We supply automated press and packing cells to a large manufacturer, under a contract that is renewed every year. For these cells we need a floor-mounted six-axis robot arm with a suction gripper for flat sheet parts.

1. Reach 1,441 mm from the base's turning axis to the wrist centre. Payload 12 kg, gripper included, with its centre up to 100 mm beyond the tool face and 60 mm off its axis.
2. Axis speeds from base to tool: 260, 240, 260, 430, 450 and 720°/s.
3. Bare arm: at least 300° of turn at the base and two full turns at the tool. It must also reach behind itself without turning the base.
4. The gripper lifts sheets of 400 x 400 mm and larger, up to 2 kg, at full speed.
5. Repeatability 0.05 mm.
6. It fits our floor plates (four M16 on a 280 mm square), tools to ISO 9409-1-50-4-M6, 6 bar air, and our control cabinet: 200 V three-phase servo supply, one cable with a size 32 B connector.
7. Lines for other tools can run inside the arm to the tool face, through at least 20 mm clear.
8. Arm protected to IP54, against oil mist and dust.
9. No more than 170 kg with gripper, with lifting points for a crane.
10. Two shifts a day; 20,000 hours before any gearing is opened.
11. No more than four kinds of axis motor, so that we stock few spares. Any motor can be changed with the arm on its floor plate.
12. Every axis holds its load when power fails.
13. 10,000 a year.

The maker has the usual means of a machinery builder: sheet metal, welding, foundry, forging, machining, gear cutting, heat treatment, plastics, painting and assembly, with suppliers of drives, bearings, pneumatics, electronics and cable.

**Design reasoning**

**Loads at full stretch**

The hardest case for the shoulder is the arm stretched level, with the payload 191 mm beyond the wrist centre. Estimated link masses are 19 kg (lower arm), 19 kg (elbow), 15 kg (forearm) and 4 kg (wrist). With 12 kg of payload they give about 62 kg·m, or 610 N·m, at J2. J3 carries about 235 N·m. At J5 the payload acts on a lever of √(191² + 60²) = 200 mm: 12 × 9.81 × 0.2 = 24 N·m.

Links of 640 mm and 700 mm, with the shoulder 75 mm forward and the forearm 195 mm above the elbow axis, give the reach: 75 + 640 + √(700² + 195²) = 1,441.7 mm.

**Where the links and motors go**

| Choice | Taken | Alternative | Why it loses |
|---|---|---|---|
| Lower arm | On one side | Clasps the elbow | It must span the J3 reducer and motor, 231 mm. One-sided, the reducers' bearing rows still lie within 36 mm of the tool's plane |
| J1 motor | 120 mm off the axis | On the axis | Twelve leads and an air hose need the 54 mm bore there |
| J5, J6 motors | In the forearm | Behind the elbow | Their shafts would fill the 45 mm way through J4. The price is 3.1 kg × 9.81 × 0.5 m = 15 N·m at J3 |
| J6 drive | Cross shaft and bevel gears | Motor in the wrist head | The motor is 118 mm long, the head 108 mm across, and the tool lines' way would be blocked |
| J2 balance | None | Gas spring | The motor's rated 715 N·m already exceeds 610 N·m |

**Torque and speed, axis by axis**

| Axis | Motor | Ratio | Speed available / asked, °/s | Static load / rated, N·m |
|---|---|---|---|---|
| J1 | 2.2 kW | 115.3 | 260 / 260 | – / 650 |
| J2 | 2.2 kW | 121 | 248 / 240 | 610 / 715 |
| J3 | 1 kW | 115 | 261 / 260 | 235 / 310 |
| J4 | 300 W | 75 | 480 / 430 | 24 / 42 |
| J5 | 300 W | 75 | 480 / 450 | 24 / 42 |
| J6 | 300 W | 34.6 | 1,040 / 720 | 7 / 20 |

Rated torque is motor torque × ratio × about 0.85 through the cycloidal reducers (0.8 at J1, with its spur stage), and × 0.6 through the hypoid sets. J1 lifts nothing; its 1,300 N·m peak would turn the stretched arm's 80 kg·m² or so at 16 rad/s², less what the motor and gears themselves take.

J1 to J3 use hollow or solid cycloidal reducers whose own angular-contact bearings carry the links. At J2, eight M12 screws on a 116 mm circle hold the lower arm. At 40 kN each and a friction of 0.15 they transmit 8 × 40 × 0.15 × 0.058 = 2.8 kN·m, against a 1.6 kN·m peak. J3's eight M8 on 76 mm have less to spare: 8 × 17 × 0.15 × 0.038 = 0.78 kN·m against 0.65.

**One gear unit, used three times**

J4, J5 and J6 share a housing with a 24:36 spur pair and a hypoid pinion. The pinion's thrust is estimated at 1.7 kN at rated torque, so two tandem pairs of 7202 B bearings stand back to back. Shims set each hypoid mesh. The J1 motor sits on a cup that slides up to 1 mm in its oversize holes, to take the play out of the spur stage before it is clamped.

**Hollow castings and the seam in the forearm**

At 10,000 a year, permanent steel dies suit the links. Sand cores form the hollows: steel cores could not be drawn from the lower arm, which is wider inside than its mouths. This rules out pressure die casting. The castings generally have 1.2 to 2° of draft and 3 mm of stock on machined faces.

The J5 and J6 gear seats face back into the forearm, and a cutter coming along its axis would have only a 50 mm neck to pass through. Forearm and fork are therefore two castings, parted 102 mm behind the wrist centre. Six M6 screws and two dowels close the seam.

| Pieces | Material | Process |
|---|---|---|
| Base, turret, lower arm, elbow, forearm, fork, wrist head, motor cup, gear housings | A356 | Gravity die-cast, milled |
| Spur gears, cross shaft, crown gear | 16MnCr5 | Turned, teeth cut, case-hardened, ground or lapped |
| J4 spindle, J5 hub, trunnion, tool flange | 42CrMo4 | Turned, seats ground |
| Centre tube, spacers, sleeves | C45 | Turned |
| Retainers, motor plates, hatches, shroud | 6061 | Laser-cut; seats bored |
| Fork lids | 6061 | Turned, pressed in |
| Connector plate, conduit and grip brackets | S235 | Laser-cut; grip bracket bent |
| Hub caps; J4 motor cover | TPE; PC-ABS V0 | Injection-moulded |
| Gripper plate, column, adapter, vacuum block | 6061 | Laser-cut, turned or sawn; drilled |
| Module stand | 5052 | Laser-cut, bent |
| J5, crown and J6 bearing shims; gaskets | Stainless 304; NBR | Laser-cut; die-cut |
| Cable liner; battery board | Acetal; FR4 | Sawn and milled; etched and soldered |

Motors, reducers, hypoid sets, bearings, seals, connectors and pneumatics are bought.

**Cables that twist**

The harness takes J1's 170° each way in a slack loop and riser of about 0.7 m, some 240° a metre; the chosen cable bears 360°. A 46 mm conduit carries the leads past the lower arm and enters the elbow far enough forward for J3 to swing back. The wrist leads pass through J4 and take its 190° in 0.75 m.

**Holding sheets**

Four cylinders carry eight ribbed 30 mm cups, all within 340 x 326 mm. At 0.8 bar and a 28 mm sealing diameter they hold 8 × 616 mm² × 0.08 = 394 N. A 2 kg sheet swung by J1 at full reach, with its centre 56 mm beyond the tool axis, pulls sideways with 2 × 4.54² × 1.50 = 62 N. Braking J1 at 15 rad/s² adds 2 × 15 × 1.50 = 45 N at right angles, 77 N in all. At a friction of 0.5 and with twofold safety, that takes 2 × (20 + 77 / 0.5) = 348 N of hold. J2 turning at 240°/s as well adds 2 × 4.19² × 1.42 = 50 N outward, and 2 × (20 + 112 / 0.5) = 488 N is more than the cups give. Cups of 20 mm would hold 163 N and resist only 0.5 × (163 − 20) = 72 N, so the sheet could be flung off. Under J1 alone, the 30 mm cups keep their twofold safety down to a friction of 77 / (394 / 2 − 20) = 0.44; if oiled sheet tests below that, the arm must brake more gently at full reach, and below 62 / (394 / 2 − 20) = 0.35 turn more slowly too. They stand 34 mm apart and overhang their slides by 6 mm. The ejector draws 70 l/min, some 9 l/min for each cup.

**Assembly and service**

Base, turret and J1 reducer go together first, then the J1 and J2 drives, lower arm and elbow. The three gear units are shimmed on the bench. Forearm, fork, wrist head and gripper follow. Each gear chamber is filled with grease through a plug until it shows at the outlet.

J1 to J4 motors come off from outside; the fork comes off for J5 and J6. From J2 on, the links that a motor holds must be propped before it is removed.

**Check against the brief**

1. Reach and payload: met by geometry and rated torque. J2 has only about 105 N·m left for continuous acceleration at full stretch, so its mean torque over the cells' cycle must be worked out.
2. Speeds: J1 to J5 reach them by motor speed and ratio, J1 and J3 with less than 1% to spare. Under full load they are to be tested: lifting the stretched arm at 240°/s takes 610 × 4.19 / 0.85 = 3.0 kW from J2's 2.2 kW motor, which it can give only briefly. J6 reaches its speed even when J5 moves against it at 450°/s: its 15:1 hypoid set leaves (6,000 × 6 / 22.5 − 450) × 13/20 = 747°/s, where a 20:1 set would leave 487°/s.
3. Travel: met bare with the present end stops, with 340° at J1, 900° at J6, and J3 swinging back over the arm. The buffers that must replace them may take (340 − 300) / 2 = 20° at each end of J1; whether they can stop the arm within that is still to be checked. The fitted gripper and its hoses need narrower limits; J6 keeps 240° at most, and 160° with J5 at 90°.
4. Sheets: size met; 2 kg at full speed met by the sum at a friction of 0.5 for J1 alone, with 394 N of hold where 348 N is needed, but missed with J2 at full speed too, which needs 488 N even before braking. More or larger cups must be fitted, sized for all axes at once; the friction is to be tested, above all on oiled sheet, as below 0.35 the present cups miss full speed even under J1 alone.
5. Repeatability: to be tested.
6. Interfaces: met for the arm, which has holes for four M16 on a 280 mm square, four M6 threads on a 50 mm circle, and one cable to a 32 B socket. The gripper's fieldbus, 24 V and air come separately, in a dress pack along the outside. Question to the buyer: may the gripper have this second connection to the cabinet?
7. Tool lines: met in part. From the elbow's rear wall to the tool face the way is 25 mm clear at the adapter, and 45 − 16 = 29 mm in J4 if the wrist leads' bundle lies against the wall, but the lines run outside below the elbow and cross the fork's gap in the open. Does the buyer accept this? A closed way would need a wider bore at J1 and new housings from there to the wrist.
8. IP54: to be tested, especially the forearm seam, which the bearing preload tries to open.
9. Mass: met, 151 kg of 170 kg, with the gripper's 6 kg estimated. Four M10 threads in the foot take eyebolts, rated 170 kg each at up to 45° (DIN 580), with the arm folded over its base.
10. Life: to be tested. The wrist pinion bearings are estimated at 8,300 h at constant rated torque. At 24 N·m that becomes 8,300 × (42/24)³ = 44,000 h, less what acceleration takes. The lives of the cycloidal reducers and of all gear teeth have still to be calculated.
11. Motors: met, three kinds, all changed with the arm on its plate.
12. Brakes: met; J2's holds 18 × 121 = 2,180 N·m, J3's 920, J4's and J5's 97, J6's 45, against the 610, 235, 24 and 7 N·m above.
13. Volume: the processes suit it; not costed.

Known weak spots:
- The end stops hold the drives' peak torque, not a crash at speed. At that torque the J1 pin sees about 350 MPa in bending and the J3 pin about 510 MPa. All must be rebuilt as buffers that stop the loaded arm from full speed, at J1 ½ × 80 × 4.54² = 824 J, plus some 300 J in its spinning motor and gears, and the motor's push; their stroke costs some travel. The model below still has the present stops, which bar its release.
- The forearm wall clears the wrist gear housings by only about 0.8 mm, so the first castings must be measured there. A cored wall can stray as far, so the core must grow or the housings shrink there before release.
- The lower arm's elbow hub may keep a shrinkage void of about 1 cm³; its feeding or chilling must be changed until X-rays show it sound.
- The encoder batteries last about ten months with the controller off; a longer stand loses the turn counts, and the axes must be set anew at their notches.

design.py (build123d, millimetres) builds the pieces and their assembly, and ends with product, the parts list, where each made piece names the folder of its shop programs. Its other words: bodies: what moves as one, the first standing still; joins: how the copies of a body hold; joints: a tree, each at 0 in the pose drawn; couples: gears, screws, belts and cables; cables: drawn only; order: each copy with the way it comes from, and how far; show: about six seconds of the product at work; stands: false if it is held, hung or bolted down; mounted: what a wall, door or bench holds; yearly: how many are made in a year; spec: the ratings, loads, sizes and flows of such a product; drives: what moves each axis; tools: tool points with their payload; tolerances: datums, sizes and fits that matter, by piece. Part 1 of 6:

FILE: design.py
"""Six-axis handling arm, 12 kg payload, 1441 mm reach, with a pneumatic suction gripper."""
import math
from bisect import bisect
from functools import cache
from itertools import accumulate
from types import SimpleNamespace as Sizes

from build123d import *


def sin(degrees):
    return math.sin(math.radians(degrees))


def cos(degrees):
    return math.cos(math.radians(degrees))


def polar(radius, angle):
    return radius * cos(angle), radius * sin(angle)


def ring(pcd, count, start=0):
    return [polar(pcd / 2, start + 360 * k / count) for k in range(count)]


def grid(across, along):
    return [(u, v) for u in across for v in along]


def corners(u, v):
    return grid((-u, u), (-v, v))


def screws(m, length, grip, at, standard="ISO4762", washers=False):
    """A set of screws: thread, length, what they clamp, and where they stand on the tapped face."""
    return Sizes(m=m, length=length, grip=grip, at=at, standard=standard, washer=WASHER[m] if washers else None)


def dowels(d, length, at):
    return Sizes(d=d, length=length, at=at)


def from_behind(fixing):
    """The same screws or dowels, as they lie on the mating face."""
    return Sizes(**{**vars(fixing), "at": [(u, -v) for u, v in fixing.at]})


J2_FORWARD, J2_HEIGHT, ARM_LENGTH, ELBOW_OFFSET, FOREARM_LENGTH, WRIST_LENGTH = 75, 450, 640, 195, 700, 75
J1_POSE, J2_POSE, FOREARM_DIP, J6_POSE = 107.5, 30, 51, 77.5
J3_POSE, J5_POSE = FOREARM_DIP - J2_POSE, 90 - FOREARM_DIP
J2_RANGE, J3_RANGE, OVERRUN = (-90, 145), (-185, 85), 1  # J3 against the lower arm; a stop stands so far past the end of its range

# Shop standards
PITCH = {3: 0.5, 4: 0.7, 5: 0.8, 6: 1, 8: 1.25, 10: 1.5, 12: 1.75, 16: 2}
TAP_DRILL = {3: 2.5, 4: 3.3, 5: 4.2, 6: 5, 8: 6.8, 10: 8.5, 12: 10.2, 16: 14}
CLEARANCE = {3: 3.4, 4: 4.5, 5: 5.5, 6: 6.6, 8: 9, 10: 11, 12: 13.5, 16: 17.5}
COUNTERBORE = {4: 8, 5: 9.5, 6: 11, 8: 14}
HEAD = {3: 5.5, 4: 7, 5: 8.5, 6: 10, 8: 13, 10: 16, 12: 18, 16: 24}
WASHER = {8: (8.4, 16, 1.6), 12: (13, 24, 2.5)}  # ISO 7089
KEY = {11: (4, 1.8), 19: (6, 2.8), 22: (6, 2.8)}  # DIN 6885 width and hub depth by shaft
STOCK, DRAFT, PRINT, LEAD, PLAY = 3, 1.2, 35, 0.5, 0.04  # casting stock, draft, core print, lead-in, pilot clearance
BLEND, SMALL_BLEND, EDGE_BREAK = 5, 3, 0.4
NIP, RELIEF, FITTED = 0.1, 0.3, 0.8  # gap under what clamps a bearing ring, gap where a shim decides, share of a gasket's thickness when tight
CORD, GROOVE_WIDTH, GROOVE_DEPTH = 2, 2.8, 1.5  # O-rings
GASKET, LID_GASKET = 1.5, 1
PORT_WAY, PORT_SEAL = 6, 10  # a drilled grease way, and the O-ring where it crosses a joint face
NOTCH_WIDTH, NOTCH_DEPTH, NOTCH_LENGTH = 3, 1.5, 6  # witness notches: a pair lines up across each joint at its zero, for mastering

LARGE = Sizes(side=110, pilot=95, boss=4, flange=12, shaft=22, collar=28, shoulder=8, tip=45, end_thread=8, stator=106, brake=38, encoder=26, rotor=56, seal=100,
              screws=screws(8, 25, 12, ring(130, 4, 45)), rating="2.2 kW 200 V 7 Nm, 5000 rpm at most, 24 V holding brake 18 Nm", grams=(4300, 1700, 1100, 300))
MEDIUM = Sizes(side=80, pilot=70, boss=3, flange=10, shaft=19, collar=24, shoulder=6, tip=35, end_thread=6, stator=94, brake=34, encoder=24, rotor=42, seal=73,
               screws=screws(6, 20, 10, ring(90, 4, 45)), rating="1 kW 200 V 3.2 Nm, 5000 rpm at most, 24 V holding brake 8 Nm", grams=(2200, 800, 650, 200))
SMALL = Sizes(side=60, pilot=50, boss=3, flange=7, shaft=11, collar=14, shoulder=12, tip=25, end_thread=4, stator=66, brake=30, encoder=22, rotor=28, seal=53,
              screws=screws(5, 25, 15, ring(70, 4, 45)), rating="300 W 200 V 0.95 Nm, 6000 rpm at most, 24 V holding brake 1.3 Nm", grams=(800, 300, 350, 120))

# Cycloidal reducers with their own angular-contact bearings, heights from the output face
RV1 = Sizes(output=176, nose=212, flange=250, spigot=204, under=40, over=64, height=72, input=72, port=(0, 60), ratio=36.75, grams=(9900, 9000, 700),
            case=screws(10, 40, 24, ring(230, 8, 7.5)), carrier=screws(12, 35, 18, ring(136, 8, 22.5), washers=True), dowel=dowels(8, 20, [(68, 0)]))
RV2 = Sizes(output=150, nose=168, flange=204, spigot=166, under=22, over=46, height=72, input=34, port=(-35, 0), ratio=121, grams=(6000, 6500, 500),
            case=screws(8, 40, 24, ring(186, 16)), carrier=screws(12, 35, 18, ring(116, 8, 22.5), washers=True), dowel=dowels(8, 20, [(58, 0)]))
RV3 = Sizes(output=104, nose=118, flange=145, spigot=118, under=18, over=38, height=57, input=30, port=(-33, 0), ratio=115, grams=(2500, 2400, 250),
            case=screws(6, 35, 20, ring(132, 16)), carrier=screws(8, 30, 16, ring(76, 8, 22.5), washers=True), dowel=dowels(6, 16, [(38, 0)]))
PIN_TIGHT = 0.025  # the r6 shanks of diamond pins and stop pins in their H7 holes
DIAMOND, DIAMOND_PLAY = (0.4, 0.7), 0.02  # the heads of the diamond pins: half diagonals of the relief, in diameters, and an f6 fit
RV_PLAY = 0.08  # on their pilots

# Bearings and lip seals: bore, outside, width
CUP_BEARING, PINION_BEARING, J4_BEARING, J5_BEARING, CROSS_BEARING, J6_BEARING = (35, 62, 14), (15, 35, 11), (75, 105, 16), (60, 78, 10), (20, 37, 9), (70, 86, 8)
SEAL_50, SEAL_60, J4_SEAL, J6_SEAL = (50, 62, 5), (60, 72, 4), (85, 100, 7), (75, 83, 4)

# Base
DRUM_D, DRUM_TOP, DRUM_WALL = 326, 250, 11
FOOT, FOOT_THICK, FOOT_CORNER = 344, 20, 30
ANCHORS = screws(16, 50, FOOT_THICK, corners(140, 140))  # holes for the site's anchor bolts
# The arm is slung from four eyebolts, folded over its foot: J1 0, J2 -30, J3 65, J5 55
EYEBOLTS = screws(10, 17, 0, corners(117, 156))  # threads for DIN 580 M10, whose 45 mm ring turns clear of the drum
BOX_END, BOX_WIDTH, BOX_TOP, BOX_WALL, BOX_FRAME, EDGE = 250, 212, 206, 10, 18, 8
WINDOW_WIDTH, WINDOW_SILL, WINDOW_TOP = 150, 18, 180
DECK, DECK_RIM, DECK_THICK, DECK_BOSS = 190, 5, 12, 180
STOP_RADIUS, STOP_MOUND, STOP_SEAT = 178, (64, 32), 240
# A stop is a urethane sleeve on a pressed pin
J1_STOP, J3_STOP, STOP_SQUEEZE = Sizes(d=21, height=24, pin=dowels(16, 50, [(0, 0)])), Sizes(d=15, height=14, pin=dowels(10, 30, [(0, 0)])), 0.6
DRAIN_D = 8  # from the well round the J1 reducer
PANEL_WIDTH, PANEL_HEIGHT, PANEL_MIDDLE, PANEL_THICK = 194, 190, 102, 5
PANEL_SCREWS = screws(5, 16, PANEL_THICK + FITTED * GASKET, grid((-87, 87), (-84, -28, 28, 84)))
SOCKET_AT, SOCKET_SIZE, SOCKET_CUTOUT, SOCKET_HEIGHT, HOOD_LENGTH = (-12, -46), (124, 90), (86, 71), 36, 108
SOCKET_SCREWS = screws(5, 10, 5, corners(55, 32.5))  # size 32 B: 110 x 65
HOOD_SCREWS = screws(5, 25, 14, grid((-57, 57), (0,)))
AIR_AT, AIR_THREAD, HOOD_GLAND = (-50, 66), 12, 50
AIR_INLET, AIR_CAP, AIR_CAP_ON, AIR_CAP_SQUEEZE = (16, 48), (20, 24), 10, 0.4
GREASE_SEAL, GREASE_WAY, GREASE_HOSE, GREASE_AT, GREASE_FITTING = 14, 5, 8, (63, -14), 20  # the old grease leaves under the J1 reducer
BATTERY_AT, BATTERY_SIZE, BATTERY_DEPTH, BATTERY_FLANGE, BATTERY_FLANGE_THICK = (30, 42), (64, 60), 66, (74, 84), 3  # four IEC LR14 cells
BATTERY_SCREWS = screws(4, 8, BATTERY_FLANGE_THICK + FITTED * LID_GASKET, corners(28, 36))
BOARD_AT, BOARD_SIZE, BOARD_THICK, STANDOFF, STANDOFF_HOLE = (-38, 24), (64, 48), 1.6, 12, 4.2
BOARD_SCREWS = screws(3, 6, BOARD_THICK, corners(28, 20), "ISO7045")
TUBE_D, TUBE_BORE, TUBE_TOP, TUBE_FLANGE, TUBE_FLANGE_THICK = 60, 54, 299, 96, 6
TUBE_SCREWS = screws(5, 16, TUBE_FLANGE_THICK, ring(80, 4, 45))
LUG_THICK, EARTH_WASHER = 1, (5.3, 10, 0.6)  # a serrated washer to DIN 6798 A
DECK_SEAL, EARTH_SCREW, EARTH_BARREL = 66, screws(5, 10, LUG_THICK + EARTH_WASHER[2], [(0, 68)]), (0, -10, 10)

# Harness of torsion-rated robot cable with thin-walled ETFE cores: its leads' diameters and their places in the centre tube
POWER_LEADS, ENCODER_LEAD, AIR_HOSE = (9, 9, 7, 6, 6, 6), 5, 6
RISERS, POWER_PLACES, ENCODER_PLACES, AIR_PLACE = ring(34, 10) + ring(12, 3, 120), (9, 7, 1, 10, 11, 12), (0, 8, 5, 4, 3, 2), 6
# It bears 360 degrees a metre, and twists with J1 over 0.7 m, from a grip in the connector box round a slack loop to the seal in the turret
GRIP_AT, GRIP_SQUEEZE, GRIP_LENGTH, GRIP_COLLAR = (166, SOCKET_AT[0], 64), 1, 14, (64, 6)
GRIP_BRACKET_WIDTH, GRIP_BRACKET_HEIGHT = 76, 92
BUSH_BORE, BUSH_LENGTH, BUSH_FLANGE = 45, 6, (62, 2)
HARNESS_SEAL_COLLAR, HARNESS_SEAL_LENGTH, HARNESS_SEAL_SEAT, SEAL_SQUEEZE = (58, 3), 8, TUBE_TOP + 3, 2.5
CLIP_BAND, CLIP_WIDTH = 2, 15  # cushioned clips to DIN 3016
J1_CLIP, J2_CLIP = Sizes(bore=14, at=(-105, -40), turn=90), Sizes(bore=14, at=(-4, 128), turn=180)
HARNESS_CLIP, SIGNAL_CLIP = Sizes(bore=16, at=(-48, -112), turn=0), Sizes(bore=15, at=(8, -112), turn=180)  # they keep the leads of J3 to J6 flat on the disc, under the lower arm's swing
TURRET_CLIPS = {"Harness clip": HARNESS_CLIP, "J2 lead clip": J2_CLIP, "J1 lead clip": J1_CLIP, "Signal clip": SIGNAL_CLIP}
LEAD_CLIP_SCREW = screws(6, 12, CLIP_BAND, [(0, 0)])
# An insert seals and grips each end of the conduit. Round it lie the air hose, the encoder leads of J6 to J3 and the power leads of J3 to J6
CONDUIT_LEADS = (AIR_HOSE, *[ENCODER_LEAD] * 4, *POWER_LEADS[2:])
INSERT_HOLES, INSERT_HEAD, INSERT_NOSE = ring(26, len(CONDUIT_LEADS), -90), 8, 12
# The wrist's leads twist with J4 over 0.75 m, from the elbow's insert round a slack loop and through a bush to a clip under the liner
WRIST_BUNDLE, WRIST_BUNDLE_D = ring(10, 5, -90), 16

# Turret
DISC_UNDER, DISC_TOP, LUG_WIDTH, LUG_REACH, LUG_TOP = 252, 308, 32, 192, 282
DISC_CREST = DISC_TOP + 0.3
CHAMBER_D, CHAMBER_TOP, DISC_RIBS = 192, 291, (37.5, 82.5)  # the ribs feed the disc's middle as it freezes
DISC_HOLLOW, DISC_BOSS, TOWER_POCKETS, BARREL_POCKET, BARREL_POCKETS = (222, 298), 22, grid((-128, -80), (14,)), 12, ring(187, 16, 180 / 16)  # they keep the walls even
BARREL_D, BARREL_LEFT, BARREL_RIGHT = 226, -50, 110
WEBS, WEB_REAR, WEB_FRONT = ((-48, -33), (64, 84)), 0, 135
J2_OUTPUT, J2_MOTOR_FACE, J2_MOTOR_ROOM = -58, 40, 186
SHROUD_D, SHROUD_THICK = 208, 2
SHROUD_SCREWS = screws(4, 10, SHROUD_THICK, ring(199, 4), "ISO7380")
PLUG, PLUG_PITCH, J1_PLUG, J2_PLUGS, J3_PLUGS = 8, 1, (-50, -62), [(0, -72), (0, 72)], [(-50, 0), (50, 0)]  # grease plugs
TURRET_HOLDER, SHELF_UNDER, SHELF_TOP, SHELF_ROOT = (-20, -185), 286, 297, -140  # beside the plane that the lower arm swings in, and above the J1 stop
BUFFER_D, BUFFER_Y, BUFFER_STUD = 40, -82, screws(8, 10, 0, [(0, 0)])  # J2 stops
FRONT_BUFFER, REAR_BUFFER = Sizes(length=10, x=106, z=290, slope=36), Sizes(length=50, x=-92)
SWING_SIDE = -52  # beyond this y the disc falls away under the lower arm's throat, at the front buffer's slope

# J1 spur stage and motor cup
J1_MODULE, J1_PINION_TEETH, J1_GEAR_TEETH, J1_MOTOR_ANGLE = 2, 29, 91, 150
J1_MOTOR_AT = polar(J1_MODULE * (J1_PINION_TEETH + J1_GEAR_TEETH) / 2, J1_MOTOR_ANGLE)
J1_GEAR_Z, J1_GEAR_WIDTH, J1_GEAR_PILOT, J1_HUB_D, J1_SLEEVE_BORE = 270, 16, 70, 100, 63
J1_GEAR_SCREWS = screws(5, 16, 10, ring(85, 6))
J1_PINION_Z, J1_PINION_WIDTH, J1_PINION_NECK, J1_PINION_POCKET = 268, 20, 42, 70
TOWER_TOP, TOWER_SIDE, TOWER_BORE, TOWER_FLANGE = 366, 98, 78, 20
CUP_SIZE, CUP_THICK, CUP_D, CUP_DEPTH, CUP_BORE, CUP_HOLE, CUP_SEAL = (114, 156), 18, 76, 44, 56, 10, 86
CUP_SCREWS = screws(8, 35, CUP_THICK, corners(22, 66), washers=True)
CUP_FLOAT = 1  # the motor's shaft places the pinion, so the outer ring of its bearing floats in the cup

# Lower arm. Its side outline runs round these arcs (x, z, radius; a hollow one is negative): shoulder, throat, chest, elbow and waist.
# The throat passes over the base with J2 right forward, and the waist passes the conduit with J3 right back.
ARM_OUTLINE = [(0, 0, 113), (240, 215, -200), (-320, 470, 402), (0, ARM_LENGTH, 83), (-762, 400, -700)]
ARM_PARTING, ARM_WALL = -96, 9
ARM_FACETS = [(-52, 10), (-69, 1), (ARM_PARTING, 0), (-124, 1), (-162, 33)]  # y, and how far the skin lies inside that outline
ARM_INNER, ARM_OUTER = [(-55, -130), (-55, 200), (-63, 310), (-63, 740)], [(-146, -130), (-146, 90), (-158, 190), (-158, 385), (-134, 575), (-134, 740)]  # y and z along its faces
CAP_THICK, CAP_SKIRT, CAP_SQUEEZE = 3, 6, 0.8  # the hubs' caps lie flush
CAP_BARB_PLAY, CAP_BARB_LENGTH, CAP_VENT = 0.5, 4, 3  # a barb round the skirt snaps behind the wall, and a gap in the skirt lets the hollow arm breathe
J3_OUTPUT = -49
SHOULDER_HUB = Sizes(at=0, boss=204, face=-52, output=J2_OUTPUT, reducer=RV2, mouth=148, cap=158, barb=0.8, skin=ARM_OUTER[0][0])
ELBOW_HUB = Sizes(at=ARM_LENGTH, boss=154, face=-44, output=J3_OUTPUT, reducer=RV3, mouth=102, cap=112, barb=0.6, skin=ARM_OUTER[-1][0])
ARM_PAD_AT, ARM_PAD, ARM_PAD_FACE = 355, (64, 30), -160
ARM_RIB_AT, ARM_RIB, ARM_RIB_FACE = (-34, 215), (11, 210), -162
ARM_FEET = ARM_PAD_FACE - STOCK  # the casting stands on a rim round each cap while its hubs are bored; the rims are then milled off
J3_STOP_RADIUS, J3_STOP_ANGLE, J3_STOP_BOSS, J3_STOP_FACE = 110, -54, 22, -60
J3_STOP_AT = polar(J3_STOP_RADIUS, J3_STOP_ANGLE)
BRACKET_THICK, BRACKET_SIZE, BRACKET_MIDDLE, BRACKET_HOLDER, BRACKET_CLIP = 6, (136, 72), (10, 4), (-14, 26), (48, -20)
BRACKET_SCREWS = screws(6, 16, BRACKET_THICK, grid((-24, 8), (-4,)))

# Conduit, dress pack and their holders
CONDUIT_D, CUFF_D, CUFF_LENGTH, DRESS_D = 46, 58, 40, 24
CUFF_THREAD, CUFF_SCREWED, CUFF_BORE, CUFF_SOCKET, CUFF_SEAL, CUFF_NUT = 50, 18, 40, 28, (50, 60, 2), (55, 6)  # M50 x 1.5 to EN 60423
DRESS_MOUTH, SERVICE_LOOP = (625, -4, 88), [(660, 16, 82), (690, 20, 106), (704, -14, 138), (710, -70, 158), (714, -150, 156), (736, -186, 124)]
CUFF_GROOVES = (14, 19, 24)
CORRUGATION = (2, 1.5)  # width and depth of the conduit's grooves, which are not drawn
HOLDER = Sizes(bore=CONDUIT_D, wall=5, axis=32, width=24, foot=84, screws=screws(6, 50, 39, grid((-35, 35), (0,))))
CLIP = Sizes(bore=DRESS_D + 0.5, wall=3, axis=18, width=20, foot=54, screws=screws(5, 12, 6, grid((-21, 21), (0,))))
BRACKET_HOLDER_SCREWS = screws(6, HOLDER.screws.grip + BRACKET_THICK, HOLDER.screws.grip, HOLDER.screws.at)

# Elbow housing, about the J4 line: side outlines of its box and of the web down to J3
BROW, ROOF, CHIN, BOX_HALF, WEB_HALF, ELBOW_WALL = 228, 115, -62, 60, 42, 8
ELBOW_BOX = [(BROW, ROOF), (12, ROOF), (-46, -22), (70, CHIN), (118, CHIN), (BROW, 12)]
NOSE, NECK_D, NECK_SWELL, NECK_BLEND = 254, 140, ((70, 44), (165, 120)), 14  # the round neck swells from x and radius to its full size at x, over that radius
ELBOW_WEB = [(-38, -14), (-78, -190), (66, -232), (122, -118), (214, -52), (190, 20)]
ELBOW_BARREL_D, ELBOW_LEFT, ELBOW_RIGHT = 164, -42, 52
J3_MOTOR_FACE, J3_MOTOR_ROOM = 30, 126
CONDUIT_ENTRY, ENTRY_FACE, ENTRY_BOSS, ENTRY_ROOM = (136, 70), -104, 75, 65  # so far forward that J3 can swing right back
TOOL_ENTRY, TOOL_ENTRY_SEAT, TOOL_ENTRY_SUNK = 56, 56, 2  # the way in for tool lines, so far up the rear wall
REAR_LEAN = math.degrees(math.atan2(ELBOW_BOX[1][0] - ELBOW_BOX[2][0], ELBOW_BOX[1][1] - ELBOW_BOX[2][1]))
ELBOW_PLUGS = [(30, 44), (66, 76)]  # they close two threads for the user's equipment
J3_LUG, J3_LUG_WIDTH = [(98, 0), (122, 0), (120, 14), (100, 14)], 57  # outward from J3 and back from the face that meets the stop
HATCH_AT, HATCH_SIZE, HATCH_WINDOW, HATCH_FACE, HATCH_THICK = (78, 60), (108, 92), (76, 64), 62, 2
HATCH_SCREWS = screws(4, 12, HATCH_THICK + FITTED * LID_GASKET, grid((-46, 0, 46), (-39, 39)), "ISO7380")
J3_GROMMET, J4_GROMMET, GROMMET_HOLE, GROMMET_PITCH = (10, -84), (72, 0), 20, 8  # in the web, and under the J4 motor cover

# Gear unit, the same at J4, J5 and J6; lengths along the hypoid pinion from the ring gear's axis
HYPOID_OFFSET, RING_D, RING_TEETH_BORE, RING_THICK, MESH_GAP = 20, 96, 74, 12, 0.3
HYPOID_D, HYPOID_TIP, HYPOID_COLLAR, HYPOID_COLLAR_D, HYPOID_END_D, HYPOID_HOLE = 16, 31, 50, 21, 11, (24, 14.5)
UNIT_NOSE, UNIT_FACE, UNIT_SPIGOT, UNIT_BODY, UNIT_PLATE, UNIT_SPAN = 54, 102, 41, 28, 8, 42
# The pinion's thrust, 1.7 kN rated and 4.9 kN at the peak, goes into a tandem pair of bearings each way; the pairs stand back to back
PINION_ROWS = (0, PINION_BEARING[2], UNIT_SPAN - PINION_BEARING[2], UNIT_SPAN)
PINION_GAP, PINION_SHOULDER, PINION_BALLS, PINION_SHIM = UNIT_SPAN - 3 * PINION_BEARING[2], 29, 10, (PINION_BEARING[0] + 0.1, HYPOID_COLLAR_D)
PINION_NUT, PINION_NUT_PITCH, PINION_RUN_OUT = (10, 16, 5), 1, 2  # ISO 4035 M10 x 1; the thread runs out inside the spur wheel
UNIT_PORT, UNIT_PORT_DEPTH, SCREW_RECESS = (39, 0), 12, (10, 2)  # the grease way into the spur pocket; room for the motor pinion's screw
UNIT_SIZE, UNIT_CORNER, UNIT_FLOOR, UNIT_SEAL, UNIT_BOSS = (90, 60), 6, 8, 45, 54
SPUR_MODULE, SPUR_PINION_TEETH, SPUR_WHEEL_TEETH, SPUR_WIDTH, SPUR_HUB = 1, 24, 36, 10, 6
SPUR_DISTANCE = SPUR_MODULE * (SPUR_PINION_TEETH + SPUR_WHEEL_TEETH) / 2
UNIT_MOTOR_HOLES = [(SPUR_DISTANCE + u, v) for u, v in SMALL.screws.at]
UNIT_BENCH_SCREWS = screws(5, 25, SMALL.flange + UNIT_PLATE, [p for p in UNIT_MOTOR_HOLES if p[0] < SPUR_DISTANCE])
UNIT_LONG_SCREWS = screws(5, 50, SMALL.flange + UNIT_PLATE + UNIT_BODY, [p for p in UNIT_MOTOR_HOLES if p[0] > SPUR_DISTANCE])
UNIT_LUG_SCREWS = screws(5, 45, UNIT_PLATE + UNIT_BODY, grid((-22,), (-21, 21)))
UNIT_DOWELS = dowels(4, 12, grid((-11,), (-24, 24)))
J4_HYPOID, J5_HYPOID, J6_HYPOID, SHIM, DOWEL_FLOAT = 50, 50, 15, 0.5, 0.8  # J6 keeps its speed while J5 moves against it
END_WASHER, CROSS_WASHER = (4.3, 15, 1.5), (6.4, 25, 3)

# J4 spindle
J4_FRONT, J4_SPAN, J4_RING_THICK, J4_CHAMBER, J4_BULKHEAD, J4_SLANT = NOSE + 3, 36, 16, 98, 14, 35
J4_REAR = J4_FRONT - J4_SPAN - J4_BEARING[2]
J4_PINION_X = J4_REAR - SHIM - J4_RING_THICK - MESH_GAP - HYPOID_D / 2
J4_CHAMBER_END = J4_REAR - 36
PASSAGE, SPINDLE_PILOT, SPINDLE_TAIL = 45, 4, J4_CHAMBER_END - SEAL_50[2]
J4_RING_PCD = 62
J4_RING_SCREWS, J4_RING_DOWELS = screws(5, 16, 7 + RELIEF, ring(J4_RING_PCD, 8, 22.5)), dowels(5, 12, ring(J4_RING_PCD, 2))
J4_RETAINER_THICK, J4_RETAINER_SEAL, J4_PLUG_AT, PLUG_SPOT = 12, 109, (188, 63, 22), 14
J4_RETAINER_SCREWS = screws(5, 16, 6 + NIP, ring(124, 8, 22.5))  # sunk, behind the forearm's neck
COVER_SIZE, COVER_MIDDLE, COVER_HEIGHT, COVER_WALL, COVER_CORNER, COVER_EAR = (122, 72), (26, 0), 162, 2, 11, 14
COVER_SCREWS = screws(4, 10, 3, grid((-68, 68), (0,)), "ISO7380")
J4_BOSS, J4_BOSS_FLOOR = (152, 74), 20

# Forearm and wrist fork have one skin: place along it, right, left, belly, back, fullness (back, belly), parting
# It is parted at the fork's root, as no cutter of the shop reaches the seats of the wrist's gear units through the neck
NECK, SEAM, SEAM_HALF, CHEEK_RADIUS, FOREARM_WALL = NOSE + J4_RETAINER_THICK + 1, FOREARM_LENGTH - UNIT_FACE, 116, 58, 6
FOREARM_ROWS = [(NECK - 5, -70, 70, -70, 70, 2, 0), (300, -73, 73, -71, 69, 2.1, 0), (360, -91, 91, -74, 67, (2.5, 3.2), 0), (440, -113, 113, -77, 66, (3.4, 5.5), 0),
                (510, -117, 117, -77, 66, (3.9, 6), 0), (SEAM - 12, -SEAM_HALF, SEAM_HALF, -67, 65, (5.2, 7), 0), (662, -103, 103, -59, 59, 7, 0), (FOREARM_LENGTH, -100, 100, -CHEEK_RADIUS, CHEEK_RADIUS, 8, 0)]
FORK_GAP, FORK_ROOT, FORK_ARCH = 100, 100, (30, 14)  # the root clears the tool adapter all round; half its flat, and how far it sweeps into each cheek
ROOT_BOSS = (76, 14)  # behind the root, for the liner
ROOT_PLATE, ROOT_WALL, ROOT_WINDOW = 19, 8, (24, 36)  # each cheek's root is hollow behind the seam, and open to it above the gear unit
ROOT_POCKET, ROOT_POCKETS = 11, grid((-58, 58), (-53,))
SEAL_SHOULDER = 66  # inside the cheeks, behind the J5 seals
NECK_SCREWS, NECK_DOWEL = screws(6, 25, 14, ring(66, 8, 22.5)), dowels(5, 16, [(33, 0)])
FORK_SCREWS, FORK_DOWELS, FORK_BOSS = screws(6, 25, 11, corners(24, 56)), dowels(6, 12, [(0, -56), (0, 56)]), (15, 49, 23)  # a key passes the wrist head to these screws
# The J5 bearings and the hypoid sets draw the cheeks together, so a screw in a pair of ears under each cheek holds that end of the seam shut
EAR_SCREWS, EAR_WIDTH, EAR_ROOT, EAR_TIP = screws(6, 25, 11, grid((-90, 90), (-68,))), 15, -56, -75
EAR_SWEEP, EAR_SWEEP_FREE = 78, 50  # a disc cutter faces the screw's seat from beside the ear: the circle that it sweeps, and the free room in its middle
FOREARM_PADS, FOREARM_PAD, FOREARM_PAD_TOP = (400, 556), (30, 62), 69
PAD_HOLLOW = (28, 26)  # inside each pad, between its screws
PLUG_BOSS = (17, 50)  # inside the forearm's roof: diameter, and height of its underside
FOREARM_PLUGS, FORK_PLUGS = grid((500,), (-80, 80)), grid((FOREARM_LENGTH - 22,), (-78, 78))
FOREARM_PLUG_TOP, FORK_PLUG_TOP = 60, 57
EYE_AT, EYE_TOP, EYE_BOSS, AIR_OUTLET, OUTLET_CAP = (331, 31), 69, 16, (7, 38), (12, 15)
LINER_D, LINER_SEAT, LINER_WINDOW, LINER_WINDOW_X, LINER_CLIP_X, MEMBRANE = 50, 8, 20, (422, 484), 510, 2
LINER_SCREW, LINER_SCREW_IN = screws(6, 20, 0, [(0, 0)]), NECK_SCREWS.grip / 2  # its tip stands in a hole of the liner, and keeps the window facing the hatch
LINER_FLOAT = 2  # the liner ends short of the fork's grommet, and slides in its seat as it warms
STRIP_WALL, STRIP_LAP = 1, 3  # the strip round the liner's window
BAY_X, BAY_SIZE, BAY_WINDOW, BAY_FACE, BAY_FRAME = 450, (104, 144), (76, 116), -80, 14  # the hatch under the plugs of the wrist motors
BAY_SCREWS = screws(4, 10, HATCH_SCREWS.grip, corners(45, 65) + corners(45, 22) + grid((0,), (-65, 65)), "ISO7380")
J5_SEAT, UNIT_Y, FORK_POCKET, LID_SEAT, CHEEK, FORK_INLET_Y = 56, 75, 99, 88, 108, 112
LID_D, LID_TIGHT, LID_DOME = 103, 0.08, [(103, 6), (93, 11), (62, 15.5), (24, 17.5)]  # diameters and heights above its seat
LID_ROOM, RING_CHAMFER = [(28, 15.3), (60, 12), (88, 8.5), (FORK_POCKET, 3)], 5

# Wrist head and flange, along J6 from the wrist centre
HEAD_D, HEAD_HALF, HEAD_NOSE, HEAD_CORNER, HEAD_BACK, HEAD_BOSS = 108, 48, 52, 18, -52, 76
HEAD_ROOM, HEAD_ROOM_END, HUB_PILOT, HUB_PILOT_DEPTH, HUB_COLLAR, HUB_BORE = 78, -27, 36, 4, 65, 24
RING_FACE = UNIT_Y + HYPOID_D / 2 + MESH_GAP
HEAD_PLUG_AT = (30, -14)
HUB_PCD = 50
HUB_SCREWS, HUB_DOWELS = screws(5, 50, RING_FACE + 6.7 - HEAD_HALF, ring(HUB_PCD, 8, 22.5)), dowels(5, 16, ring(HUB_PCD, 2, 90))
TRUNNION_END, TRUNNION_PILOT = 80, 41
TRUNNION_SCREWS = screws(5, 30, 22, HUB_SCREWS.at)
BEVEL_MODULE, BEVEL_PINION_TEETH, CROWN_TEETH, BEVEL_FACE, BEVEL_PRESSURE, BEVEL_BACKLASH = 3.5, 13, 20, 8, 25, 0.01
BEVEL_RUN = (0.7, 1.16)  # the gaps run out at these shares of the cone distance
BEVEL_BACK, CROSS_COLLAR, CROSS_SEAT, CROSS_SPAN, CROSS_END = 38, 25, 40, 30, 96
CROSS_SHOULDER = CROSS_SEAT + CROSS_SPAN + CROSS_BEARING[2]
SPLINE_MODULE, SPLINE_TEETH, SPLINE_NECK_D, SPLINE_NECK = 0.5, 37, 17, (82.5, 88.5)  # involute, with a neck for the hob to run out in
SPLINE_D = SPLINE_MODULE * (SPLINE_TEETH + 2)
J6_SEAT, J6_RETAINER_THICK, J6_LEDGE, FLANGE_PILOT = 46, 12, 80, 50
J6_RETAINER_SCREWS = screws(5, 16, 6 + NIP, corners(36, 36))
CROWN_BACK, CROWN_PCD, ADAPTER_PCD = J6_SEAT - SHIM, 61, 62
CROWN_SCREWS, CROWN_DOWELS = screws(4, 30, 23, ring(CROWN_PCD, 6)), dowels(4, 12, ring(CROWN_PCD, 2, 90))
ADAPTER_SCREWS, ADAPTER_DOWEL = screws(4, 16, 5.5, ring(ADAPTER_PCD, 6, 30)), dowels(4, 10, ring(ADAPTER_PCD, 1, 15))
ADAPTER_THICK, ISO_D, ISO_PCD, ISO_RECESS, ISO_DEPTH = 16, 63, 50, 31.5, 6  # ISO 9409-1-50-4-M6

# Gripper, from the flange axis
COLUMN_D, COLUMN_HEIGHT = 63, 46
COLUMN_BORE, COLUMN_EXIT = 25, 20  # tool lines leave by its side, above the plate, or by its foot
PLATE_SIZE, PLATE_SHIFT, PLATE_THICK = (380, 340), 56, 10
PLATE_TOP = -ADAPTER_THICK - COLUMN_HEIGHT
PLATE_WINDOWS = [(-82, 20, 60, 170), (150, 20, 140, 170), (20, 95, 70, 70), (10, -122, 90, 64)]  # middle and size
COLUMN_SCREWS, ISO_DOWEL = screws(6, 65, COLUMN_HEIGHT + PLATE_THICK, ring(ISO_PCD, 4, 45)), dowels(6, 12, [(ISO_PCD / 2, 0)])
PLATE_DOWELS = dowels(5, 10, ring(ISO_PCD, 4)[:2])  # a quarter turn apart, so that the plate goes on one way only
CYLINDERS = [(PLATE_SHIFT + u, v) for u, v in corners(138, 148)]
CYLINDER_SIZE, SLIDE_THICK, STROKE, SUCKER_D, SUCKER_HEIGHT, SUCKER_PITCH = (52, 36, 54), 8, 20, 30, 10, 34
CYLINDER_SCREWS = screws(5, 12, 4.5, grid((-14, 14), (10,)))
ISLAND_AT, ISLAND_SIZE, ISLAND_BASE = (151, -128), (150, 74, 82), 42
ISLAND_SCREWS = screws(5, 20, PLATE_THICK, grid((-55, 55), (24,)))
SILENCER_D, SILENCER_LENGTH = 56, 30
BLOCK_AT, BLOCK_SIZE = (-84, -155), (86, 25, 25)
BLOCK_SCREWS = screws(4, 35, BLOCK_SIZE[2], grid((-36, 36), (-7,)))
BLOCK_PORTS, PORT_THREAD, GALLERY_D, VACUUM_HOSE = grid((-24, 6), (3,)), 10, 8.5, 8
TEES, TEE_SIZE, TEE_RUN = grid((233, -123), (0,)), (22, 30, 14), -10  # vacuum tees under the plate
TEE_SCREW = screws(4, 20, TEE_SIZE[2], [(0, 0)])
MODULE_AT, MODULE_SIZE, MODULE_LIFT = (-96, -112), (70, 24, 60), 34
STAND_THICK, STAND_FOOT, STAND_RADIUS = 4, 32, 5
STAND_SCREWS = screws(5, 12, STAND_THICK, grid((-22, 22), (STAND_FOOT - 10,)))
GRIP_SCREWS = from_behind(screws(5, 10, 4.5, STAND_SCREWS.at))  # the harness grip's bracket has the same foot
MODULE_SCREWS = screws(4, 12, STAND_THICK, grid((-25, 25), (0,)))


def facing(origin, out, across=None):
    """The plane of a face, its normal pointing out of the metal."""
    return Plane(origin, across or ((0, 1, 0) if abs(out[0]) == 1 else (1, 0, 0)), out)


def turn_over(face, depth=0):
    """The face on the other side, depth further in."""
    return Plane(face.origin - face.z_dir * depth, face.x_dir, -face.z_dir)


def moved(face, at):
    return Plane(face.from_local_coords(at), face.x_dir, face.z_dir)


def on_disc(x, y, z=None, slope=0):
    """A place on top of the turret's disc, which is left as cast and leans away from the parting by the draft."""
    out = Vector(sin(slope), math.copysign(sin(DRAFT) / cos(DRAFT), y), cos(slope))
    return Plane((x, y, z or DISC_CREST - abs(y * out.Y)), (cos(slope), 0, -sin(slope)), out)


UP, DOWN, LEFT, RIGHT, AHEAD, BACK = (0, 0, 1), (0, 0, -1), (0, 1, 0), (0, -1, 0), (1, 0, 0), (-1, 0, 0)
STANDING = (Align.CENTER, Align.CENTER, Align.MIN)


def level(z, out=UP):
    return facing((0, 0, z), out)


# Faces that pieces meet on, each in its link's own coordinates
DECK_FACE = facing((0, 0, DECK), UP)
DECK_UNDER = turn_over(DECK_FACE, RV1.carrier.grip)
GREASE_SEAT = turn_over(moved(DECK_FACE, RV1.port), RV1.carrier.grip)
DRAIN_SEAT = facing((0, DRUM_D / 2 + 2, DECK + DECK_RIM + DRAIN_D / 2 + 0.5), LEFT)
GRIP_FOOT = facing((*GRIP_AT[:2], BOX_WALL), UP, RIGHT)
J1_STOP_SEAT = facing((STOP_RADIUS, 0, STOP_SEAT), UP)
PANEL_FACE = facing((BOX_END, 0, PANEL_MIDDLE), AHEAD)
PANEL_OUT = PANEL_FACE.offset(PANEL_SCREWS.grip)
J1_SEAT = facing((0, 0, DECK + RV1.over), DOWN)
TOWER_FACE = facing((*J1_MOTOR_AT, TOWER_TOP), UP)
HOLDER_PAD = facing((*TURRET_HOLDER, SHELF_TOP), UP, BACK)
BUFFER_SEATS = [on_disc(FRONT_BUFFER.x, BUFFER_Y, FRONT_BUFFER.z, FRONT_BUFFER.slope), on_disc(REAR_BUFFER.x, BUFFER_Y)]
LEAD_CLIP_SEATS = [on_disc(*clip.at) for clip in TURRET_CLIPS.values()]
TOWER_PLUG = facing((J1_MOTOR_AT[0], J1_MOTOR_AT[1] + TOWER_SIDE / 2, DISC_TOP + 7), LEFT)
J2_SEAT = facing((J2_FORWARD, J2_OUTPUT + RV2.over, J2_HEIGHT), RIGHT)
J2_MOTOR_SEAT = facing((J2_FORWARD, J2_MOTOR_FACE, J2_HEIGHT), LEFT)
SHROUD_SEAT = facing((J2_FORWARD, BARREL_RIGHT, J2_HEIGHT), LEFT)
ARM_PAD_SEAT = facing((0, ARM_PAD_FACE, ARM_PAD_AT), RIGHT)
J3_STOP_SEAT = facing((J3_STOP_AT[0], J3_STOP_FACE, ARM_LENGTH + J3_STOP_AT[1]), LEFT)
J3_SEAT = facing((0, J3_OUTPUT + RV3.over, -ELBOW_OFFSET), RIGHT)
J3_MOTOR_SEAT = facing((0, J3_MOTOR_FACE, -ELBOW_OFFSET), LEFT)
HATCH_SEAT = facing((HATCH_AT[0], HATCH_FACE, HATCH_AT[1]), LEFT)
J4_PLUG_SEATS = [facing((J4_PLUG_AT[0], side * J4_PLUG_AT[1], side * J4_PLUG_AT[2]), (0, side, 0)) for side in (1, -1)]
CONDUIT_SEAT = facing((CONDUIT_ENTRY[0], ENTRY_FACE, CONDUIT_ENTRY[1]), RIGHT)
ELBOW_PLUG_SEATS = [facing((x, -BOX_HALF, z), RIGHT) for x, z in ELBOW_PLUGS]
REAR_WALL = facing((ELBOW_BOX[2][0], 0, ELBOW_BOX[2][1]), (-cos(REAR_LEAN), 0, sin(REAR_LEAN)), (sin(REAR_LEAN), 0, cos(REAR_LEAN)))
TOOL_ENTRY_FACE = moved(REAR_WALL, (TOOL_ENTRY, 0, -TOOL_ENTRY_SUNK))
NOSE_FACE = facing((NOSE, 0, 0), AHEAD)
J4_WAY, J4_ASIDE = Vector(0, sin(J4_SLANT), -cos(J4_SLANT)), Vector(0, cos(J4_SLANT), sin(J4_SLANT))
J4_UNIT_SEAT = Plane(Vector(J4_PINION_X, 0, 0) + J4_WAY * UNIT_FACE + J4_ASIDE * HYPOID_OFFSET, BACK, J4_WAY)
SPINDLE_END = facing((NECK + SPINDLE_PILOT, 0, 0), AHEAD)
SEAM_FACE = facing((SEAM, 0, 0), AHEAD)
J5_UNIT_SEAT, J6_UNIT_SEAT = (Plane((SEAM, side * UNIT_Y, -HYPOID_OFFSET), UP, BACK) for side in (1, -1))
J4_WAY_END, J5_WAY_END, J6_WAY_END = (seat.from_local_coords((*UNIT_PORT, -UNIT_PORT_DEPTH)) for seat in (J4_UNIT_SEAT, J5_UNIT_SEAT, J6_UNIT_SEAT))
J4_INLET = facing(J4_WAY_END + J4_ASIDE * (J4_BOSS[1] / 2), J4_ASIDE, AHEAD)
COVER_SEAT = moved(J4_UNIT_SEAT, COVER_MIDDLE)
GROMMET_SEATS = [facing((J3_GROMMET[0], WEB_HALF - 1, J3_GROMMET[1]), LEFT), moved(J4_UNIT_SEAT, J4_GROMMET)]
J5_INLET, J6_INLET = (facing((end.X, side * FORK_INLET_Y, end.Z), (0, side, 0)) for end, side in ((J5_WAY_END, 1), (J6_WAY_END, -1)))
FORK_SIDES = [facing((FOREARM_LENGTH, side * LID_SEAT, 0), (0, side, 0)) for side in (1, -1)]
FOREARM_PAD_SEATS = [facing((x, 0, FOREARM_PAD_TOP), UP, LEFT) for x in FOREARM_PADS]
BAY_SEAT = facing((BAY_X, 0, BAY_FACE), DOWN)
LINER_SCREW_SEAT = facing((NECK + SPINDLE_PILOT + LINER_SCREW_IN, 0, -PASSAGE / 2 - LEAD - LINER_SCREW.length), DOWN)
HEAD_SIDES = [facing((0, side * HEAD_HALF, 0), (0, side, 0)) for side in (1, -1)]
HEAD_FACE = facing((HEAD_NOSE, 0, 0), AHEAD)
HEAD_PLUG_SEATS = [facing((HEAD_PLUG_AT[0], side * HEAD_PLUG_AT[1], side * (HEAD_HALF + 1)), (0, 0, side)) for side in (1, -1)]
PLATE_FACE = facing((0, 0, PLATE_TOP), UP)


# ---------------------------------------------------------------- Features
# Each feature cuts the part that is being built, and is entered in CUTS, the list of what has to be machined.
CUTS = []


def chamfered(outline):
    """Corners (diameter, height, chamfer) as points (radius, height)."""
    points, out = [Vector(c[0] / 2, c[1]) for c in outline], []
    for k, (corner, p) in enumerate(zip(outline, points)):
        near = (points[k - 1], points[(k + 1) % len(points)])
        out += [p + (q - p).normalized() * corner[2] for q in near] if len(corner) > 2 else [p]
    return [(p.X, p.Y) for p in out]


def revolved(points, rounds=()):
    """A body of revolution about Z through points (radius, height); rounds: (index of the point, radius)."""
    with BuildPart() as part:
        with BuildSketch(Plane.XZ) as half:
            Polygon(*points, align=None)
            for k, radius in rounds:
                fillet(half.vertices().sort_by_distance((*points[k], 0))[0], radius)
        revolve(axis=Axis.Z)
    return part.part


def turned(*outline):
    points = chamfered(outline)
    CUTS.append(Sizes(kind="turn", points=points))
    add(revolved(points))


def sink(face, at, *outline):
    with Locations(face), Locations(*at):
        add(revolved([(0, outline[0][1]), *outline]), mode=Mode.SUBTRACT)


def skim(face, width, length, stock=2 * STOCK, corner=0):
    """Mills a flat right across, or inside round corners."""
    CUTS.append(Sizes(kind="flat", face=face, width=width, length=length, stock=stock, corner=corner))
    with BuildSketch(face) as flat:
        RectangleRounded(width, length, corner) if corner else Rectangle(width, length)
    extrude(flat.sketch, stock, dir=face.z_dir, mode=Mode.SUBTRACT)


def spotface(face, d, stock=2 * STOCK, cored=0, kind="spotface"):
    """Mills a round flat down to the face."""
    CUTS.append(Sizes(kind=kind, face=face, d=d, stock=stock, cored=cored))
    sink(face, [(0, 0)], (d / 2, stock), (d / 2, 0), (0, 0))


def bore(face, d, depth, cored=0, fit=False, lead=LEAD, through=False):
    """A bore with a flat floor and a lead-in; fit: an H7 seat."""
    CUTS.append(Sizes(kind="bore", face=face, d=d, depth=depth, cored=cored, fit=fit, lead=lead, through=through))
    mouth = [(d / 2 + lead, 0), (d / 2, -lead)] if lead else [(d / 2, 0)]
    sink(face, [(0, 0)], *mouth, (d / 2, -depth), (0, -depth))


def spigot(face, d, height, outside):
    """Mills all round a pilot that stands on the face."""
    CUTS.append(Sizes(kind="spigot", face=face, d=d, height=height, outside=outside, lead=LEAD))
    with Locations(face):
        add(revolved([(d / 2, 0), (outside / 2, 0), (outside / 2, height), (d / 2 - LEAD, height), (d / 2, height - LEAD)]), mode=Mode.SUBTRACT)


def groove(face, inside):
    """The face groove for an O-ring of that bore."""
    CUTS.append(Sizes(kind="groove", face=face, d=inside + CORD, width=GROOVE_WIDTH, depth=GROOVE_DEPTH))
    r0, r1 = ((inside + CORD + way * GROOVE_WIDTH) / 2 for way in (-1, 1))
    with Locations(face):
        add(revolved([(r0, 0), (r1, 0), (r1, -GROOVE_DEPTH), (r0, -GROOVE_DEPTH)]), mode=Mode.SUBTRACT)


def drill_point(d):
    return d / 2 * cos(59) / sin(59)


def drill(face, at, d, depth, flat=False, above=0):
    CUTS.append(Sizes(kind="drill", face=face, at=at, d=d, depth=depth, flat=flat, above=above))
    sink(face, at, (d / 2, above), (d / 2, -depth), (0, -depth - (0 if flat else drill_point(d))))


def clearance(face, bolts, depth, sunk=0, above=0):
    """Through holes for a set of screws, their heads sunk so far."""
    if sunk:
        drill(face, bolts.at, COUNTERBORE[bolts.m], sunk, flat=True, above=above)
    drill(face, bolts.at, CLEARANCE[bolts.m], depth + 0.5)


def thread_depth(bolts):
    return bolts.length - bolts.grip + 2 * PITCH[bolts.m]


def tap(face, at, m, depth, through=False, above=0, fine=0):
    pitch, core = (fine, m - fine) if fine else (PITCH[m], TAP_DRILL[m])
    end = depth + (4 if through else 2) * pitch
    CUTS.append(Sizes(kind="tap", face=face, at=at, m=m, pitch=pitch, fine=bool(fine), core=core, depth=depth, end=end, through=through, above=above))
    run_out = [(0, -depth)] if through else [(core / 2, -depth), (core / 2, -end), (0, -end - drill_point(core))]
    sink(face, at, (m / 2, above), (m / 2, -depth), *run_out)


def tapped(face, bolts, through=0):
    """Tapped holes for a set of screws: blind, or through a wall of that thickness."""
    tap(face, bolts.at, bolts.m, through or thread_depth(bolts), bool(through))


def plug_holes(face, at, wall, above=0):
    tap(face, at, PLUG, wall, True, above, PLUG_PITCH)


def grease_port(face, depth, above=0):
    """A plug's thread, and the grease way behind it."""
    tap(face, [(0, 0)], PLUG, PLUG + 2 * PLUG_PITCH, above=above, fine=PLUG_PITCH)
    drill(face, [(0, 0)], PORT_WAY, depth, above=above)

def reamed(face, pins, through=0):
    """Half a dowel's length, or through a wall of that thickness, and a little more."""
    depth = (through or pins.length / 2) + 0.5
    CUTS.append(Sizes(kind="ream", face=face, at=pins.at, d=pins.d, depth=depth))
    core = pins.d - 0.2
    sink(face, pins.at, (pins.d / 2, 0), (pins.d / 2, -depth), (core / 2, -depth), (core / 2, -depth - 1), (0, -depth - 1 - drill_point(core)))


def slot(face, ends, width, depth, above=0, mode=Mode.SUBTRACT):
    """Milled from one end to the other."""
    CUTS.append(Sizes(kind="slot", face=face, at=ends, width=width, depth=depth, above=above))
    with BuildSketch(face.offset(above)) as outline:
        SlotCenterPoint((Vector(ends[0]) + Vector(ends[1])) / 2, ends[0], width)
    extrude(outline.sketch, depth + above, dir=-face.z_dir, mode=mode)


def hole_and_slot(face, pins, through=0):
    """Takes a pair of dowels: a reamed hole places the piece, and a slot that points at it clocks it."""
    near, far = map(Vector, pins.at)
    reamed(face, dowels(pins.d, pins.length, pins.at[:1]), through)
    ends = [far + (far - near).normalized() * side * DOWEL_FLOAT for side in (-1, 1)]
    slot(face, [(end.X, end.Y) for end in ends], pins.d, (through or pins.length / 2) + 0.5)


def notch(face, angle, edge, length=NOTCH_LENGTH, above=0):
    """A slot along a radius of the face, which runs out through its edge."""
    slot(face, [polar(radius, angle) for radius in (edge + NOTCH_WIDTH, edge - length + NOTCH_WIDTH / 2)], NOTCH_WIDTH, NOTCH_DEPTH, above)


def keyway(shaft, z0, z1):
    width, depth = KEY[shaft]
    CUTS.append(Sizes(kind="keyway", width=width, to=shaft / 2 + depth, z0=z0, z1=z1))
    with Locations((0, 0, z0)):
        Box(shaft / 2 + depth, width, z1 - z0, align=(Align.MIN, Align.CENTER, Align.MIN), mode=Mode.SUBTRACT)


def key(shaft, z0, z1):
    width, depth = KEY[shaft]
    with Locations((0, 0, z0)):
        Box(shaft / 2 + depth - 0.3, width - 0.02, z1 - z0, align=(Align.MIN, Align.CENTER, Align.MIN))


def involute(module, teeth, radius, pressure, backlash):
    """Half the angle of a tooth at that radius."""
    pitch, inv = module * teeth / 2, lambda a: math.tan(a) - a
    local = math.acos(min(pitch * cos(pressure) / radius, 1))
    return math.degrees((math.pi * module / 2 - backlash) / (2 * pitch) + inv(math.radians(pressure)) - inv(local))


def spur_teeth(module, teeth, z0, z1, thinned=0.06):
    """Cuts involute teeth, one of them on +X, each thinned by that share of the module."""
    backlash, pitch = thinned * module, module * teeth / 2
    CUTS.append(Sizes(kind="hob", module=module, teeth=teeth, z0=z0, z1=z1, backlash=backlash))
    root, tip = pitch - 1.25 * module, pitch + 1.1 * module
    start = max(root, pitch * cos(20) + 0.05 * module)
    flank = [(r, 180 / teeth - involute(module, teeth, r, 20, backlash)) for r in (start, (start + tip) / 2, tip)]
    with BuildSketch() as gap:
        with BuildLine():
            sides = [ThreePointArc(*(polar(r, way * a) for r, a in flank)) for way in (1, -1)]
            Polyline(sides[0] @ 0, *(polar(root, way * flank[0][1]) for way in (1, -1) if root < start), sides[1] @ 0)
            Line(sides[0] @ 1, sides[1] @ 1)
        make_face()
    with Locations((0, 0, z0)), PolarLocations(0, teeth, 180 / teeth):
        add(Solid.extrude(gap.sketch.face(), (0, 0, z1 - z0)), mode=Mode.SUBTRACT)


def bevel_cone(teeth, mate):
    """A bevel gear about Z with its apex at the origin: point(s, h) lies s of the way out along the pitch cone, h above it."""
    angle = math.degrees(math.atan2(teeth, mate))
    length = BEVEL_MODULE * math.hypot(teeth, mate) / 2
    point = lambda s, h: (s * (length * sin(angle) + h * cos(angle)), s * (length * cos(angle) - h * sin(angle)))
    return Sizes(angle=angle, length=length, point=point, toe=1 - BEVEL_FACE / length, tip=0.85 * BEVEL_MODULE, root=1.2 * BEVEL_MODULE)


def bevel_teeth(teeth, mate):
    """Cuts straight stub teeth with a round root, a gap on +X."""
    cone = bevel_cone(teeth, mate)
    virtual = teeth / cos(cone.angle)
    pitch = BEVEL_MODULE * virtual / 2
    heights = [-0.72 * BEVEL_MODULE + k * 0.36 * BEVEL_MODULE for k in range(6)]
    flank = [polar(pitch + h, 180 / virtual - involute(BEVEL_MODULE, virtual, pitch + h, BEVEL_PRESSURE, BEVEL_BACKLASH)) for h in heights]
    heel = Plane((cone.length * sin(cone.angle), 0, cone.length * cos(cone.angle)), (cos(cone.angle), 0, -sin(cone.angle)), (sin(cone.angle), 0, cos(cone.angle)))
    with BuildLine() as outline:
        sides = [Spline(*((u - pitch, way * v) for u, v in flank)) for way in (1, -1)]
        TangentArc(sides[0] @ 0, sides[1] @ 0, tangent=-(sides[0] % 0))
        Line(sides[0] @ 1, sides[1] @ 1)
    section = heel * outline.wire()
    CUTS.append(Sizes(kind="bevel", face=facing((0, 0, 0), DOWN), teeth=teeth, heel=heel, section=section))
    with PolarLocations(0, teeth):
        add(Solid.make_loft([Plane(heel.origin * s, heel.x_dir, heel.z_dir) * outline.wire().scale(s, about=(0, 0, 0)) for s in BEVEL_RUN], ruled=True), mode=Mode.SUBTRACT)


def slab(plane, outline, up, down=0, corner=EDGE, edge=0, inset=0):
    """A cast block with draft both ways from its parting plane; outline: corner points, or (width, length)."""
    if len(outline) > 2 and sum(a[0] * b[1] - a[1] * b[0] for a, b in zip(outline, outline[1:] + outline[:1])) < 0:
        outline = outline[::-1]
    with BuildSketch() as base:
        Rectangle(*outline) if len(outline) == 2 else Polygon(*outline, align=None)
        if inset:
            offset(amount=-inset, kind=Kind.INTERSECTION)
        fillet(base.vertices(), corner)
    halves = []
    for way, height in ((1, up), (-1, down)):
        if height:
            with BuildPart() as half:
                extrude(base.sketch, height, dir=UP, taper=DRAFT)
                if edge:
                    fillet(half.faces().sort_by(Axis.Z)[-1].edges(), edge)
            halves.append(half.part if way > 0 else half.part.mirror(Plane.XY))
    return plane.location * sum(halves[1:], halves[0])


def drum(plane, d, up, down=0, edge=0):
    """A cast boss with draft both ways from its parting plane."""
    lean = math.tan(math.radians(DRAFT))
    points = [(0, -down)] + ([(d / 2 - lean * down, -down)] if down else []) + [(d / 2, 0)] + ([(d / 2 - lean * up, up)] if up else []) + [(0, up)]
    return plane.location * revolved(points, [(k, edge) for k, p in enumerate(points) if edge and p[0] and p[1]])


def blend(solid, radius, where=lambda middle: True):
    """Fillets the inside corners of a casting, all or those whose middle lies there."""
    def hollow(edge):
        normals = [face.normal_at(edge @ 0.5) for face in solid.faces() if edge in face.edges()]
        return len(normals) == 2 and normals[0].dot(normals[1]) < cos(10) and solid.is_inside(edge @ 0.5 + (normals[0] - normals[1]).normalized() * 0.3)

    fillet([edge for edge in solid.edges() if where(edge @ 0.5) and hollow(edge)], radius)


def rod(plane, *steps):
    """A stepped round core: (diameter, from, to) along the plane's normal."""
    points = [p for d, z0, z1 in steps for p in ((d / 2, z0), (d / 2, z1))]
    return plane.location * revolved([(0, steps[0][1]), *points, (0, steps[-1][2])])


def span(x, y, z):
    """A block between these limits."""
    return Solid.make_box(x[1] - x[0], y[1] - y[0], z[1] - z[0], Plane((x[0], y[0], z[0])))


# ---------------------------------------------------------------- Sculpted bodies
def section(x, y0, y1, z0, z1, n, mid, slope):
    """The outline across X at x: y0 to y1 wide at height mid, z0 to z1 high. n: 2 an ellipse, 3 full, 6 nearly square; (above, below) if they differ. Both halves lean in from mid by slope, the draft."""
    y, half, edges = (y0 + y1) / 2, (y1 - y0) / 2, []
    for high, power in zip((z1 - mid, z0 - mid), n if isinstance(n, tuple) else (n, n)):
        lean = min(slope * abs(high), 0.6 * half)
        turns = [k * math.pi / 400 for k in range(401)]
        rise = [abs(math.sin(t)) ** (2 / power) if 0 < k < 400 else 0 for k, t in enumerate(turns)]
        fine = [Vector(x, y + (half - lean * r) * math.copysign(abs(math.cos(t)) ** (2 / power), math.cos(t)), mid + high * r) for t, r in zip(turns, rise)]
        run = [0, *accumulate((b - a).length for a, b in zip(fine, fine[1:]))]
        spots = [(bisect(run, s := run[-1] * k / 12) - 1, s) for k in range(1, 12)]
        points = [fine[0], *(fine[i] + (fine[i + 1] - fine[i]) * ((s - run[i]) / (run[i + 1] - run[i])) for i, s in spots), fine[-1]]
        ways = [Vector(0, -lean, way * high).normalized() * (run[-1] / 12) for way in (1, -1)]
        edges.append(Edge.make_spline(points, ways, parameters=list(range(13)), scale=False))
    return Wire(edges)


def even(rows):
    """Rows at even steps, on curves that pass through the given ones and never overshoot them: a loft through uneven sections bulges."""
    flat = [(*r[:5], *(r[5] if isinstance(r[5], tuple) else (r[5], r[5])), r[6]) for r in rows]
    steps = [math.hypot(b[0] - a[0], max(abs(v - u) for u, v in zip(a[1:5], b[1:5]))) for a, b in zip(flat, flat[1:])]
    rates = [[(v - u) / h for u, v in zip(a, b)] for a, b, h in zip(flat, flat[1:], steps)]
    slopes = [rates[0], *([2 * p * q / (p + q) if p * q > 0 else 0 for p, q in zip(a, b)] for a, b in zip(rates, rates[1:])), rates[-1]]
    out, count = [], min(max(round(sum(steps) / 15), 20), 40)
    for i in range(count):
        s, k = i * sum(steps) / (count - 1), 0
        while k < len(steps) - 1 and s > steps[k]:
            s, k = s - steps[k], k + 1
        t, h = s / steps[k], steps[k]
        r = [(1 + 2 * t) * (1 - t) ** 2 * a + t * (1 - t) ** 2 * h * p + t * t * (3 - 2 * t) * b + t * t * (t - 1) * h * q for a, b, p, q in zip(flat[k], flat[k + 1], slopes[k], slopes[k + 1])]
        out.append((*r[:5], (r[5], r[6]), r[7]))
    return out


def body(rows, wall=0, draft=1.5):
    """A smooth solid along X through rows (x, y0, y1, z0, z1, n, mid), or the room inside that wall."""
    near = lambda k: (rows[max(k - 1, 0)], rows[min(k + 1, len(rows) - 1)])
    steep = lambda k, i: math.hypot(1, (near(k)[1][i] - near(k)[0][i]) / (near(k)[1][0] - near(k)[0][0]))
    rows = even([(r[0], *(r[i] + wall * steep(k, i) * (1 if i % 2 else -1) for i in range(1, 5)), *r[5:]) for k, r in enumerate(rows)])
    return Solid.make_loft([section(*r, math.tan(math.radians(draft)) * steep(k, 1)) for k, r in enumerate(rows)])


# ---------------------------------------------------------------- Castings, each as poured, its cores, and as machined
def stop_depth(stop):
    return stop.pin.length - stop.height
